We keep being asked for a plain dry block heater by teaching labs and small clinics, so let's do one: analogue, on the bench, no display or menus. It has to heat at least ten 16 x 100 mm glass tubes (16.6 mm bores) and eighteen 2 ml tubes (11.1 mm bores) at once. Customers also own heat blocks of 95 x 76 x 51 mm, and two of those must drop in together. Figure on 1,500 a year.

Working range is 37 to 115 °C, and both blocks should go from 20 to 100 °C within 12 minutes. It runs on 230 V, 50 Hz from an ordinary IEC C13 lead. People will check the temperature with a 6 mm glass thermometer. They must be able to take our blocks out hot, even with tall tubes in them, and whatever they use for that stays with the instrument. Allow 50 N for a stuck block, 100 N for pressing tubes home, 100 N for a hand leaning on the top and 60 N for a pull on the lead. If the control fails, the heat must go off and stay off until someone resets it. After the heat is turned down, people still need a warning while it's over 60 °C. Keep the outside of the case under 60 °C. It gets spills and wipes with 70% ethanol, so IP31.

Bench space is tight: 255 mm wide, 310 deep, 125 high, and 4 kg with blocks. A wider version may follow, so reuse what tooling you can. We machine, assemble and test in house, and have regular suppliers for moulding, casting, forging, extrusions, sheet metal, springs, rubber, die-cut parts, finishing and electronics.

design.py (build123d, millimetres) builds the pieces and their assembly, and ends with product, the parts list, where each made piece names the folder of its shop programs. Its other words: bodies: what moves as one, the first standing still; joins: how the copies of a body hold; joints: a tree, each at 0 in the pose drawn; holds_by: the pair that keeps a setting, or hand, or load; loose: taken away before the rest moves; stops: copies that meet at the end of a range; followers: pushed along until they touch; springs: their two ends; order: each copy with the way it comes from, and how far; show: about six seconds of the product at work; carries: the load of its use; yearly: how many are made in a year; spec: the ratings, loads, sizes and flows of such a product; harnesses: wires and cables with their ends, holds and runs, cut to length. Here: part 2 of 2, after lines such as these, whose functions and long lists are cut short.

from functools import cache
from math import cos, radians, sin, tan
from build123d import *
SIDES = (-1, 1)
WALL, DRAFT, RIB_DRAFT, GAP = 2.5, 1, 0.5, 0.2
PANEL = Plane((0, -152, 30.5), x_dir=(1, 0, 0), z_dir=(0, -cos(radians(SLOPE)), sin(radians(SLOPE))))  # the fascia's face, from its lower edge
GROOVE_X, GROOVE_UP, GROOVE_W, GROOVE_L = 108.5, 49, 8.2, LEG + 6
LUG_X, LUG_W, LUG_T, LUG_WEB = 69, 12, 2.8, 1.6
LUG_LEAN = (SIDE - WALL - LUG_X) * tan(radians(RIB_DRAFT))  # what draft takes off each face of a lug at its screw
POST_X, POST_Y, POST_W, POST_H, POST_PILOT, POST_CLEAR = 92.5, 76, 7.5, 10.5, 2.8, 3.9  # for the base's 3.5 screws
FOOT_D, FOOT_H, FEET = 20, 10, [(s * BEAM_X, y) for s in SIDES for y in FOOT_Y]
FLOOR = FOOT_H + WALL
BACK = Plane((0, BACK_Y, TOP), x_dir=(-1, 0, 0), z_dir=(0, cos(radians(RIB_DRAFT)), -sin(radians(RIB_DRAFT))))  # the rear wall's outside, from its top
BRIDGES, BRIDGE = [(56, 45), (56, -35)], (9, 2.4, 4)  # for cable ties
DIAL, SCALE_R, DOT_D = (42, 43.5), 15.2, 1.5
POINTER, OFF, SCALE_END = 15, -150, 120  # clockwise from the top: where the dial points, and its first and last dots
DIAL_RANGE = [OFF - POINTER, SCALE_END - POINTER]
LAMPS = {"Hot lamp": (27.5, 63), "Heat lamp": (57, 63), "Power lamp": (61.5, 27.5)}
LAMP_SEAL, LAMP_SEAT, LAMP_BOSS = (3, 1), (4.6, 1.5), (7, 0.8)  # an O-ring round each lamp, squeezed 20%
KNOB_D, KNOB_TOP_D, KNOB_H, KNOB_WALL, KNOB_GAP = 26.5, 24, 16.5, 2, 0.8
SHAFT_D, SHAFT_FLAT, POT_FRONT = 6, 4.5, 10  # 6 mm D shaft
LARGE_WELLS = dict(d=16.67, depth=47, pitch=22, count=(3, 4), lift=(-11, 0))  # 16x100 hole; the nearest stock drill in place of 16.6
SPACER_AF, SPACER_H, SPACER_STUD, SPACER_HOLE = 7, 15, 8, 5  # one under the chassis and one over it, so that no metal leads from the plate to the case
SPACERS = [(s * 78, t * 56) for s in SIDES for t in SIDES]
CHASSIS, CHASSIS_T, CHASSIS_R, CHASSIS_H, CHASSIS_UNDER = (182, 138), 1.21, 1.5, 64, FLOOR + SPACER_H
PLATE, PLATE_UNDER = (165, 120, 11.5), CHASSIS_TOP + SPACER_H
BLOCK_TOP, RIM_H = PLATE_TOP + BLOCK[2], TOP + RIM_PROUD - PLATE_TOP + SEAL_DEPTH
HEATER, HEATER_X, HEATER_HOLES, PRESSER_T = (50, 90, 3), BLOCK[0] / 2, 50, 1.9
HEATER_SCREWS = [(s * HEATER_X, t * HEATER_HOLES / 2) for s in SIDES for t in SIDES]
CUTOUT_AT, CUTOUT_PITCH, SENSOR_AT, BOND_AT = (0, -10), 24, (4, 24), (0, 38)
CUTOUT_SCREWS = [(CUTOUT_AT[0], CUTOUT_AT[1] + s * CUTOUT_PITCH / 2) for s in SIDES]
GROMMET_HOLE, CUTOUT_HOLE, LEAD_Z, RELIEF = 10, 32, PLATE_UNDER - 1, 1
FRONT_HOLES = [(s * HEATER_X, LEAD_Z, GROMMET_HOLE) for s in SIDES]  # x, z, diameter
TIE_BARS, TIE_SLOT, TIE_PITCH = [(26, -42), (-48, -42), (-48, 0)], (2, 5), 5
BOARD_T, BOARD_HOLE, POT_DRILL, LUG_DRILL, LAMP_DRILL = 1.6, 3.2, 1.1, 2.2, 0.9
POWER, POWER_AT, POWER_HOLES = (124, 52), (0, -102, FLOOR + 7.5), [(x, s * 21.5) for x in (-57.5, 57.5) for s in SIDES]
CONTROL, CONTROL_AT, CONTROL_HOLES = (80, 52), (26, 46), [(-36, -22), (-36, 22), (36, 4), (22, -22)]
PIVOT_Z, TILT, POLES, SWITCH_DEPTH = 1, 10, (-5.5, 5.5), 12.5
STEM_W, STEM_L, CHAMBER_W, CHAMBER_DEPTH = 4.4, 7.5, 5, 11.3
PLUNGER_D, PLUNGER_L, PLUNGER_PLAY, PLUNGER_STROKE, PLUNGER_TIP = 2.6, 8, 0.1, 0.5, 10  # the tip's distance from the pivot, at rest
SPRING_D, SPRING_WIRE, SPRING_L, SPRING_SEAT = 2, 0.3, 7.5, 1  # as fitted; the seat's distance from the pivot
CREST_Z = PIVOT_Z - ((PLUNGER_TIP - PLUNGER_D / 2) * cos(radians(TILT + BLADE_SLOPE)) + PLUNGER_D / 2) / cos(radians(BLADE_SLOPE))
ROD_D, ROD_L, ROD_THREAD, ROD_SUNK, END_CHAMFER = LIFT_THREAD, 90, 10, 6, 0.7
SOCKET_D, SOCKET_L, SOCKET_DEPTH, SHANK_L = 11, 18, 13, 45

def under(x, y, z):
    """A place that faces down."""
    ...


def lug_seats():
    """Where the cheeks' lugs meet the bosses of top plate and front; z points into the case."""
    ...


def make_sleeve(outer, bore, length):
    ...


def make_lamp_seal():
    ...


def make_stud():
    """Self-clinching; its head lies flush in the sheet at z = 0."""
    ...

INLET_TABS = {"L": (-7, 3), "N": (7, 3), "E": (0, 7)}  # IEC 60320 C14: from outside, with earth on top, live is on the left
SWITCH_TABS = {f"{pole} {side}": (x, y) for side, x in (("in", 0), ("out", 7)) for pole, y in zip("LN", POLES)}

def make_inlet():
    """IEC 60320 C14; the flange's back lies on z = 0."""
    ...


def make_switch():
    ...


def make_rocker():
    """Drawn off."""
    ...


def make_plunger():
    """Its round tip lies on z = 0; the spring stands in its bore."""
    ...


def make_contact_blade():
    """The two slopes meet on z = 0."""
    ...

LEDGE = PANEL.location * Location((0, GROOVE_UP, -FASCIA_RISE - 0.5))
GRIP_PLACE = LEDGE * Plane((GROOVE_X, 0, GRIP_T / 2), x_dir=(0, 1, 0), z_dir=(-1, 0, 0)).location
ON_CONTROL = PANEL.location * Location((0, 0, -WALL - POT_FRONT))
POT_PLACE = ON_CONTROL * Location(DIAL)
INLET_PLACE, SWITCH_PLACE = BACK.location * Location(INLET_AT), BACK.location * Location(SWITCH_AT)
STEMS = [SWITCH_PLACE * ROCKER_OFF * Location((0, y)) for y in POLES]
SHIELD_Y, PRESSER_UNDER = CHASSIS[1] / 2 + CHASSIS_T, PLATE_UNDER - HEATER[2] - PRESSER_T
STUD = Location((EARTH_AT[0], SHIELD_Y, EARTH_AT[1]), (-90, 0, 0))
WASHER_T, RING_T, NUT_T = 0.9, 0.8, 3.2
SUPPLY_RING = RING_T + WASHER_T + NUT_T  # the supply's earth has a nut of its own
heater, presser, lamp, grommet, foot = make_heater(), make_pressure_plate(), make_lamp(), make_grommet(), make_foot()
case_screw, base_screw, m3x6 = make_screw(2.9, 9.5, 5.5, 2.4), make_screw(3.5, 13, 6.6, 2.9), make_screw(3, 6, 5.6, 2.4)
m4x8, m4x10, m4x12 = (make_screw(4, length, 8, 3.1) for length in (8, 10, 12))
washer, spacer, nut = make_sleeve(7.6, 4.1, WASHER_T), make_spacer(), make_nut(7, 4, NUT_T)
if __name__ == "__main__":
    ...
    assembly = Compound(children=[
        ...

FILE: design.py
        *[PANEL.location * Location((*at, LAMP_SEAT[1] - WALL - LAMP_BOSS[1] - LAMP_SEAL[1] / 2)) * make_lamp_seal() for at in LAMPS.values()],  # Lamp seal
        INLET_PLACE * make_inlet(),  # Mains inlet-1
        SWITCH_PLACE * make_switch(),  # Mains switch-1
        SWITCH_PLACE * make_rocker(),  # Rocker-1
        *[stem * Location((0, 0, -PLUNGER_TIP)) * make_plunger() for stem in STEMS],  # Plunger
        *[stem * Location((0, 0, -SPRING_SEAT - SPRING_L)) * make_sleeve(SPRING_D, SPRING_D - 2 * SPRING_WIRE, SPRING_L) for stem in STEMS],  # Plunger spring
        *[SWITCH_PLACE * Location((0, y, CREST_Z)) * make_contact_blade() for y in POLES],  # Contact blade
        *[Location((x, -SHIELD_Y, z), (90, 0, 0)) * grommet for x, z, _ in FRONT_HOLES],  # Grommet
        Location((-HEATER_X, SHIELD_Y, LEAD_Z), (-90, 0, 0)) * grommet,  # Grommet-3
        under(*SENSOR_AT, CHASSIS_UNDER) * grommet,  # Grommet-4
        *[Location((*at, FOOT_H)) * foot for at in FEET],  # Foot
        *[seat.location * Location((s * LUG_X, 0, LUG_T - 2 * LUG_LEAN)) * case_screw for seat in lug_seats() for s in SIDES],  # Case screw
        *[ON_CONTROL * under(CONTROL_AT[0] + x, CONTROL_AT[1] + y, -BOARD_T) * case_screw for x, y in CONTROL_HOLES],  # Case screw
        *[Location(POWER_AT) * Location((*at, BOARD_T)) * case_screw for at in POWER_HOLES],  # Board screw
        *[under(s * POST_X, t * POST_Y, FOOT_H) * base_screw for s in SIDES for t in SIDES],  # Base screw
        *[under(*at, PLATE_UNDER - 0.8) * m3x6 for at in CUTOUT_SCREWS],  # Cut-out screw
        *[under(*at, PRESSER_UNDER - WASHER_T) * m4x12 for at in HEATER_SCREWS],  # Heater screw
        *[under(*at, FOOT_H) * m4x10 for at in SPACERS],  # Spacer screw
        under(*BOND_AT, PLATE_UNDER - RING_T - WASHER_T) * m4x8,  # Earth screw-1
        STUD * Location((0, 0, -CHASSIS_T)) * make_stud(),  # Earth stud-1
        *[STUD * Location((0, 0, z)) * nut for z in (RING_T + WASHER_T, SUPPLY_RING + RING_T + WASHER_T)],  # Earth nut
        *[under(*at, PRESSER_UNDER) * washer for at in HEATER_SCREWS],  # Spring washer
        under(*BOND_AT, PLATE_UNDER - RING_T) * washer,  # Spring washer-5
        *[STUD * Location((0, 0, z + RING_T)) * washer for z in (0, SUPPLY_RING)],  # Spring washer
    ])


def copies(name, first, last):
    return [f"{name}-{k}" for k in range(first, last + 1)]


def put(names, way, travel=40):
    return {"put": [names] if isinstance(names, str) else names, "from": list(way), "travel": travel}


def at(place, *point):
    return list((place * Location(point)).position)


def made(folder, material, finish, **more):
    return {"folder": folder, "material": material, "finish": finish, **more}


def bought(name, material, finish, grams, **more):
    return {"bought": name, "material": material, "finish": finish, "grams": grams, **more}


def thread(male, d, pitch, start, end):
    return [{"male": male, "d": d, "pitch": pitch, "from": [0, 0, start], "to": [0, 0, end]}]


def act(name, joint, start, end, grip, place, by, curve):
    return {"act": name, "joint": joint, "from": start, "to": end, "grip": grip, "at": place, "hold": "Base-1", "by": by, "curve": curve, "source": "worked"}


ABOVE, BELOW, FORWARD, REARWARD, LEFT, RIGHT = (0, 0, 1), (0, 0, -1), (0, -1, 0), (0, 1, 0), (-1, 0, 0), (1, 0, 0)
OUT, IN, BEHIND = tuple(PANEL.z_dir), tuple(-PANEL.z_dir), tuple(BACK.z_dir)
POT = "PCB potentiometer 9 mm, 10k linear, M7 bush, D shaft 15"
SWITCH = "rectangular rocker switch 21 x 24, cut-out 19.2 x 22, 2-pole, 6 A, 3 N (two coils of 1.4 N/mm, free length 8.7)"
CASE, STEEL = ("PC-ABS V0", "#f2f2ee plastic"), ("free-cutting steel 11SMnPb30", "blackened steel")
LAGGING = ("felt", "#d8d8d4 felt")  # glass-fibre needle felt for 500 C, foil-faced and self-adhesive; the facing is not drawn
LAGGING_COPIES = ["Lagging pad-1", *copies("End lagging", 1, 2), *copies("Side lagging", 1, 2)]
LAMP_COPIES = [f"{name}-1" for name in LAMPS]
CLICKS = [[f"Plunger-{k}", f"Contact blade-{k}"] for k in (1, 2)]

# Wiring
MAINS, AMPS = "0.75 mm2 silicone", 1.3


def tabs(copy, by, places, out):
    """Push-on terminals on the tabs of a bought unit."""
    return {"on": copy, "by": by, "at": [sum(v) / len(places) for v in zip(*places.values())], "pins": places, "out": out}


def on_switch(side):
    return tabs("Mains switch-1", "spade 4.8", {pole: at(SWITCH_PLACE, *SWITCH_TABS[f"{pole} {side}"], -17) for pole in "LN"}, FORWARD)


def on_stud(height, out):
    return {"on": "Earth stud-1", "by": "ring M4", "at": at(STUD, 0, 0, height), "out": out, "row": REARWARD}


def on_power(ref, **more):
    return {"board": "Power board-1", "ref": ref, **more}


def tie(copy, place, z):
    return {"tie": copy, "at": [*place, z], "along": FORWARD}


def heater_leads(k, x, ref, length, *via):
    return {"name": f"Heater {k} leads", "after": f"Heater-{k}",
            "ends": {"heater": {"on": f"Heater-{k}", "by": "lead", "at": [x, -HEATER[1] / 2, PLATE_UNDER - HEATER[2] / 2], "out": FORWARD, "row": RIGHT, "pitch": 2}, "board": on_power(ref, after="@well", fitted_in_place=True)},
            "runs": [["heater", length, [x, -SHIELD_Y, LEAD_Z], *via, "board"]],
            "wires": [[net, f"heater.{pin}", f"board.{pin}", "0.5 mm2 PTFE white", AMPS / 2] for pin, net in ((1, "SWITCHED"), (2, "L_SAFE"))]}


HARNESSES = [
    {"name": "Inlet", "after": "Mains switch-1",
     "ends": {"inlet": tabs("Mains inlet-1", "flag 6.3", {pole: at(INLET_PLACE, *INLET_TABS[pole], -28) for pole in "LN"}, ABOVE), "switch": on_switch("in")},
     "runs": [["inlet", 65, [66, 90, 52], [68, 80, 62], [60, 80, 67], "switch"]],
     "wires": [["L_IN", "inlet.L", "switch.L", f"{MAINS} brown", AMPS], ["N_IN", "inlet.N", "switch.N", f"{MAINS} blue", AMPS]]},
    {"name": "Mains", "after": "Board screw-1",
     "ends": {"switch": on_switch("out"), "board": on_power("J1")},
     "holds": {f"tie{k}": tie("Base-1", place, FLOOR + BRIDGE[2] + 2.3) for k, place in enumerate(BRIDGES)},
     "runs": [["switch", 100, [40, 82, 60], [38, 84, 35], [46, 72, 23], "tie0", 81, "tie1", 85, [62, -70, 23], [76, -81, 31], [83, -92, 30], "board"]],
     "wires": [["L", "switch.L", "board.2", f"{MAINS} brown", AMPS], ["N", "switch.N", "board.1", f"{MAINS} blue", AMPS]]},
    {"name": "Supply earth", "after": "Spacer screw-1",
     "ends": {"inlet": {"on": "Mains inlet-1", "by": "spade 6.3", "at": at(INLET_PLACE, *INLET_TABS["E"], -28), "out": FORWARD}, "stud": on_stud(SUPPLY_RING, (0.6, 0, -0.8))},
     "runs": [["inlet", 70, [46, 75, 41], [20, 76, 40], "stud"]],
     "wires": [["PE", "inlet.1", "stud.1", f"{MAINS} green-yellow"]]},
    {"name": "Plate earth", "after": "Earth screw-1",
     "ends": {"plate": {"on": "Earth screw-1", "by": "ring M4 bare", "at": [*BOND_AT, PLATE_UNDER], "out": (-0.6, 0.8, 0), "row": BELOW}, "stud": on_stud(0, LEFT) | {"after": "Spacer-5", "fitted_in_place": True}},
     "runs": [["plate", 90, [-30, 55, 41], [-HEATER_X, SHIELD_Y, LEAD_Z], [-42, 82, 50], [-36, 77, 63], "stud"]],
     "wires": [["PE", "plate.1", "stud.1", f"{MAINS} green-yellow"]]},
    heater_leads(1, -HEATER_X, "J3", 110, [-30, -82, 46], [5, -90, 56]),
    heater_leads(2, HEATER_X, "J4", 90, [37, -88, 50], [26, -104, 57]),
    {"name": "Cut-out", "after": "Spacer-5",  # its flags are nickel-plated and sleeved in silicone
     "ends": {"cutout": tabs("Thermal cut-out-1", "flag 6.3", {str(k + 1): [CUTOUT_AT[0], CUTOUT_AT[1] + s * 6, PLATE_UNDER - 19] for k, s in enumerate(SIDES)}, RIGHT), "board": on_power("J2", after="@well")},
     "holds": {"tie": tie("Chassis-1", TIE_BARS[0], CHASSIS_UNDER - 2.3)},
     "runs": [["cutout", 50, [23, -16, 23], "tie", 100, [14, -70, 23], [8, -77, 36], [14, -80, 60], "board"]],
     "wires": [[net, f"cutout.{pin}", f"board.{pin}", f"{MAINS} brown", AMPS] for pin, net in ((1, "L"), (2, "L_SAFE"))]},
    {"name": "Sensor", "after": "Spacer-5",
     "ends": {"sensor": {"on": "Sensor-1", "by": "lead", "at": [*SENSOR_AT, PLATE_UNDER - 10], "out": BELOW, "row": RIGHT, "pitch": 1.2}, "board": on_power("J5", after="@well", fitted_in_place=True)},
     "holds": {f"tie{k}": tie("Chassis-1", TIE_BARS[k], CHASSIS_UNDER - 1.2) for k in (1, 2)},
     "runs": [["sensor", 78, [-4, 24, 19], [-42, 18, 23], "tie2", 44, "tie1", 72, [-50, -73, 26], [-52, -86, 40], "board"]],
     "wires": [[net, f"sensor.{pin}", f"board.{pin}", "AWG26 PTFE white"] for pin, net in ((1, "SENSE"), (2, "RETURN"))]},
    {"name": "Control", "after": "Rim gasket-1",  # long enough to plug in with the cover standing beside the base
     "ends": {"power": on_power("J6", keyed="wired pin to pin, so it fits either way round"), "control": {"board": "Control board-1", "ref": "J1"}},
     "runs": [{"via": ["power", 220, [-58, -112, 50], [-80, -104, 46], [-84, -86, 60], [-62, -88, 80], [-34, -86, 68], "control"], "cover": "sleeve"}],
     "wires": [[net, f"power.{k + 1}", f"control.{k + 1}", f"AWG24 {colour}", 0.04] for k, (net, colour) in enumerate((("FIRE", "orange"), ("GND", "black"), ("+12V", "red"), ("RETURN>GND", "grey"), ("SENSE", "white")))]},
]

product = {
    "name": "Analogue two-block dry heater",
    "yearly": 1500,
    "pieces": {
        "Base": made("base", *CASE),
        "Right cheek": made("right_cheek", *CASE),
        "Left cheek": made("left_cheek", *CASE),
        "Front": made("front", *CASE),
        "Top plate": made("top_plate", *CASE),
        "Overlay": made("overlay", "polyester film", "#2a7ddd plastic"),
        "Rim": made("rim", "PPS-GF40", "black plastic"),
        "Rim gasket": made("rim_gasket", "foam", "grey foam"),  # extra-soft silicone sponge (20 kPa at 25%), drawn unsqueezed
        "Small-well block": made("small_well_block", "aluminium 6061-T6", "#878e7c anodised aluminium"),
        "Large-well block": made("large_well_block", "aluminium 6061-T6", "#878e7c anodised aluminium"),
        "Knob": made("knob", "ABS", "black plastic"),
        "Lifter grip": made("lifter_grip", "PA6-GF30", "black plastic"),
        "Lifter rod": made("lifter_rod", *STEEL),
        "Extension": made("extension", *STEEL),
        "Heated plate": made("heated_plate", "aluminium 6061-T6", "aluminium"),
        "Side lagging": made("side_lagging", *LAGGING),
        "End lagging": made("end_lagging", *LAGGING),
        "Lagging pad": made("lagging_pad", *LAGGING),
        "Chassis": made("chassis", "aluminium 5052-H32", "aluminium"),
        "Pressure plate": made("pressure_plate", "galvanised steel DX51D", "zinc steel"),
        "Power board": made("power_board", "FR4", "green"),
        "Control board": made("control_board", "FR4", "green"),
        "Heater": bought("mica strip heater 90 x 50 x 3, 230 V 150 W, with leads", "stainless steel", "stainless steel", 45),
        "Thermal cut-out": bought("ceramic bimetal disc thermal cut-out, 150 C, opens when hot, manual reset, 10 A", "steatite ceramic", "white ceramic", 8),
        "Sensor": bought("Pt1000 temperature sensor, M4 screw-in, with PTFE leads", "stainless steel", "stainless steel", 3, threads=thread(True, 4, 0.7, 0, -6)),
        "Spacer": bought("glass-filled PPS hexagon standoff M4 x 15, male-female, stud 8", "PPS-GF40", "#8a7448 plastic", 1,
                         threads=thread(True, 4, 0.7, 0, SPACER_STUD) + thread(False, 4, 0.7, -SPACER_H, SPACER_STUD + 1 - SPACER_H)),
        "Potentiometer": bought(POT, "zinc steel", "zinc steel", 3.4, threads=thread(True, 7, 0.75, 10.5, 15)),
        "Potentiometer shaft": bought(POT, "aluminium", "aluminium", 1.1),
        "Potentiometer nut": bought(POT, "nickel brass", "nickel", 0.7, threads=thread(False, 7, 0.75, 11.6, 13.6)),
        "Knob ring": bought("spring compression ring (knob clip) for an 8.8 mm hub, 4 wide", "spring steel", "blackened steel", 0.35),
        "Hot lamp": bought("red LED lamp 3 mm, 2 V, 0.01 W", "epoxy", "#b0203a plastic", 0.15),
        "Heat lamp": bought("amber LED lamp 3 mm, 2 V, 0.01 W", "epoxy", "#b09020 plastic", 0.15),
        "Power lamp": bought("green LED lamp 3 mm, 2 V, 0.01 W", "epoxy", "#3f9035 plastic", 0.15),
        "Mains inlet": bought("IEC appliance inlet C14, 10 A, snap-in, 2 mm panel, with fuse 5 x 20 F3.15 A fitted", "pa6", "black plastic", 17),
        "Mains switch": bought(SWITCH, "pa66", "black plastic", 4.9),
        "Rocker": bought(SWITCH, "pa66", "black plastic", 1.6),
        "Plunger": bought(SWITCH, "brass", "nickel", 0.15),
        "Plunger spring": bought(SWITCH, "spring steel", "steel", 0.04),
        "Contact blade": bought(SWITCH, "brass", "silver", 0.15),
        "Grommet": bought("quick-fit silicone grommet, bore 7, for a 10 mm hole in 1.2 mm sheet", "silicone", "black rubber", 0.65),
        "Spring washer": bought("spring lock washer M4, DIN 127 B, 4.1 x 7.6 x 0.9", "zinc steel", "zinc steel", 0.2),
        "Earth stud": {"bought": "STUD M4x12"},
        "Foot": {"bought": "FOOT 20x10"},
        "Case screw": {"bought": "TAPPING 2.9x9.5"},
        "Board screw": {"bought": "TAPPING 2.9x9.5"},
        "Base screw": {"bought": "TAPPING 3.5x13"},
        "Lamp seal": {"bought": "ORING 3x1"},
        "Cut-out screw": {"bought": "ISO7045 M3x6"},
        "Heater screw": {"bought": "ISO7045 M4x12"},
        "Spacer screw": {"bought": "ISO7045 M4x10"},
        "Earth screw": {"bought": "ISO7045 M4x8"},
        "Earth nut": {"bought": "ISO4032 M4"},
    },
    "bodies": {"case": ["Base-1"], "dial": ["Knob-1", "Knob ring-1", "Potentiometer shaft-1"], "rocker": ["Rocker-1", *copies("Plunger spring", 1, 2)], "left block": ["Small-well block-1"], "right block": ["Large-well block-1"],
               "lifter": ["Lifter grip-1", "Lifter rod-1"], "extension": ["Extension-1"], "plunger 1": ["Plunger-1"], "plunger 2": ["Plunger-2"]},
    "joins": [["Overlay-1", "Front-1", "glue"], ["Lifter grip-1", "Lifter rod-1", "overmould"],
              ["Knob ring-1", "Knob-1", "clamp"], ["Knob-1", "Potentiometer shaft-1", "press"],  # the ring springs the split hub onto the shaft
              *[[name, cheek, "glue"] for name in ("Front-1", "Top plate-1") for cheek in ("Left cheek-1", "Right cheek-1")],  # methacrylate adhesive fills and seals the laps
              *[[name, "Chassis-1", "glue"] for name in LAGGING_COPIES],
              ["Rim-1", "Heated plate-1", "glue"],  # primed; silicone adhesive for 250 C fills the groove and is wiped flush
              ["Mains inlet-1", "Base-1", "snap"], ["Mains switch-1", "Base-1", "snap"], ["Earth stud-1", "Chassis-1", "press"],
              *[[name, "Control board-1", "solder"] for name in ["Potentiometer-1", *LAMP_COPIES]],
              *[[name, "Base-1", "glue"] for name in copies("Foot", 1, 4)], *[[name, "Chassis-1", "snap"] for name in copies("Grommet", 1, 4)]],
    "joints": [  # out of its groove, the lifter screws into a block or the extension; that move has no joint
        {"name": "dial", "type": "hinge", "on": "case", "moves": "dial", "at": at(POT_PLACE, 0, 0, POT_FRONT), "axis": IN, "range": DIAL_RANGE, "holds_by": ["Potentiometer shaft-1", "Potentiometer-1"]},
        {"name": "switch", "type": "hinge", "on": "case", "moves": "rocker", "at": at(SWITCH_PLACE, 0, 0, PIVOT_Z), "axis": list(BACK.y_dir), "range": [0, 2 * TILT], "holds_by": CLICKS[0]},
        *[{"name": f"plunger {k}", "type": "slide", "on": "rocker", "moves": f"plunger {k}", "at": at(stem, 0, 0, -STEM_L), "axis": list(Plane(stem).z_dir),
           "range": [0, PLUNGER_STROKE]} for k, stem in enumerate(STEMS, 1)],
        *[{"name": name, "type": "slide", "on": "case", "moves": name, "at": [s * HEATER_X, 0, BLOCK_TOP], "axis": ABOVE, "range": [0, 60], "loose": True} for s, name in zip(SIDES, ("left block", "right block"))],
        *[{"name": name, "type": "slide", "on": "case", "moves": name, "at": at(LEDGE, s * GROOVE_X, 0, 0), "axis": OUT, "range": [0, travel], "loose": True} for s, name, travel in ((-1, "extension", SHANK_L + 5), (1, "lifter", ROD_L))],
    ],
    "stops": [{"joint": "dial", "at": end, "between": ["Knob-1", "Front-1"]} for end in DIAL_RANGE] + [{"joint": "switch", "at": end, "between": ["Rocker-1", "Mains switch-1"]} for end in (0, 2 * TILT)],
    "followers": [{"joint": f"plunger {k}", "between": pair, "toward": -1} for k, pair in enumerate(CLICKS, 1)],
    "springs": [{"copy": f"Plunger spring-{k}", "from": ["rocker", at(stem, 0, 0, -SPRING_SEAT)], "to": [f"plunger {k}", at(stem, 0, 0, -SPRING_SEAT - SPRING_L)]} for k, stem in enumerate(STEMS, 1)],
    "order": [
        {"group": "shield", "steps": [
            {"put": ["Chassis-1"]}, put(copies("Grommet", 1, 2), FORWARD, 10), put("Grommet-3", REARWARD, 10), put("Grommet-4", BELOW, 10),
            put("Earth stud-1", FORWARD, 20), *[put(name, ABOVE, 70) for name in LAGGING_COPIES]]},
        {"group": "well", "steps": [
            {"put": ["Heated plate-1"]}, put("Rim-1", ABOVE), put(copies("Spacer", 1, 4), BELOW), put("Sensor-1", BELOW), put("Thermal cut-out-1", BELOW), put(copies("Cut-out screw", 1, 2), BELOW),
            put(copies("Heater", 1, 2), BELOW), put(copies("Pressure plate", 1, 2), BELOW), put(copies("Spring washer", 1, 5), BELOW), put([*copies("Heater screw", 1, 4), "Earth screw-1"], BELOW),
            put("@shield", BELOW, 80), put(copies("Spacer", 5, 8), BELOW), put("Spring washer-6", REARWARD), put("Earth nut-1", REARWARD)]},
        {"group": "tool", "steps": [{"put": ["Lifter rod-1"]}, put("Lifter grip-1", OUT)]},
        {"group": "controls", "steps": [{"put": ["Control board-1"]}, put(["Potentiometer-1", "Potentiometer shaft-1"], OUT), put(LAMP_COPIES, OUT)]},
        {"group": "knob", "steps": [{"put": ["Knob-1"]}, put("Knob ring-1", IN, 15)]},
        {"group": "fascia", "steps": [
            {"put": ["Front-1"]}, put("Overlay-1", OUT), put(copies("Lamp seal", 1, 3), IN, 10), put("@controls", IN), put(copies("Case screw", 9, 12), IN), put("Potentiometer nut-1", OUT), put("@knob", OUT)]},
        {"group": "cover", "steps": [
            {"put": ["Right cheek-1"]}, put("Top plate-1", LEFT), put("@fascia", LEFT), put("Left cheek-1", LEFT),
            put(copies("Case screw", 1, 4), BELOW, 90), put(copies("Case screw", 5, 8), IN, 30)]},
        {"put": ["Base-1"]}, put(copies("Foot", 1, 4), BELOW), put("Mains inlet-1", BEHIND), put(["Mains switch-1", "Rocker-1", *CLICKS[0], *CLICKS[1], *copies("Plunger spring", 1, 2)], BEHIND),
        put("Power board-1", ABOVE), put(copies("Board screw", 1, 4), ABOVE),
        put("@well", ABOVE, 100), put(copies("Spacer screw", 1, 4), BELOW), put("Spring washer-7", REARWARD, 15), put("Earth nut-2", REARWARD, 15), put("Rim gasket-1", ABOVE),
        put("@cover", ABOVE, 110), put(copies("Base screw", 1, 4), BELOW),
        put("Small-well block-1", ABOVE, 60), put("Large-well block-1", ABOVE, 60), put("@tool", OUT, 100), put("Extension-1", OUT, 60),
    ],
    "carries": [{"on": ["Small-well block-1", "Large-well block-1"], "newtons": 100}],  # full tubes, and a hand that presses them home
    "harnesses": HARNESSES,
    "spec": {
        "size": [235, 280, 115], "grams": 3500, "volts": 230, "watts": 300, "ip": 31, "range_c": [20, 130], "hot": {"Heater-1": 200, "Heater-2": 200}, "meets": ["water", "ethanol"],
        "mates": [["Large-well block-1", "16x100 hole"], ["Small-well block-1", "tube 2 hole"]],
        "loads": [{"on": "Lifter grip-1", "newtons": 50, "way": OUT}, {"on": "Knob-1", "newtons": 50, "way": IN}, {"on": "Mains inlet-1", "newtons": 60, "way": REARWARD},
                  {"on": "Top plate-1", "newtons": 100, "way": BELOW}],
        "acts": [
            act("draw the lifter", "lifter", 0, ROD_L, "Lifter grip-1", at(GRIP_PLACE, 0, 0, 0), ["weight"], [[0, 0.35], [ROD_L, 0.3]]),
            act("lift", "right block", 0, 60, "Large-well block-1", [HEATER_X + LARGE_WELLS["lift"][0], LARGE_WELLS["lift"][1], BLOCK_TOP], ["weight"], [[0, 6.5], [60, 6.5]]),  # the hand holds the lifter, screwed in here
            {"act": "tube from hole", "mate": "16x100", "hold": "Large-well block-1", "by": ["weight"], "curve": [[0, 0.3], [LARGE_WELLS["depth"], 0.2]], "source": "worked"},
            act("switch on", "switch", 0, 2 * TILT, "Rocker-1", at(SWITCH_PLACE, 6, 0, 4.4), [*copies("Plunger spring", 1, 2), *CLICKS], [[0, 2.8], [2, 3], [7, 2.8], [12, 0], [14, -0.6], [19, -1], [20, 3]]),
            act("set the temperature", "dial", *DIAL_RANGE, "Knob-1", at(PANEL.location, DIAL[0] + KNOB_TOP_D / 2, DIAL[1], KNOB_H / 2), ["grease"], [[end, 15] for end in DIAL_RANGE]),
        ],
    },
    "show": [{"move": {"switch": 2 * TILT}, "seconds": 0.5}, {"light": True, "seconds": 0.5}, {"move": {"dial": OFF - POINTER}, "seconds": 1}, {"move": {"dial": SCALE_END - POINTER}, "seconds": 2},
             {"move": {"lifter": ROD_L}, "seconds": 1}, {"move": {"right block": 55}, "seconds": 1}, {"move": {"right block": 0, "lifter": 0}, "seconds": 1}],
}
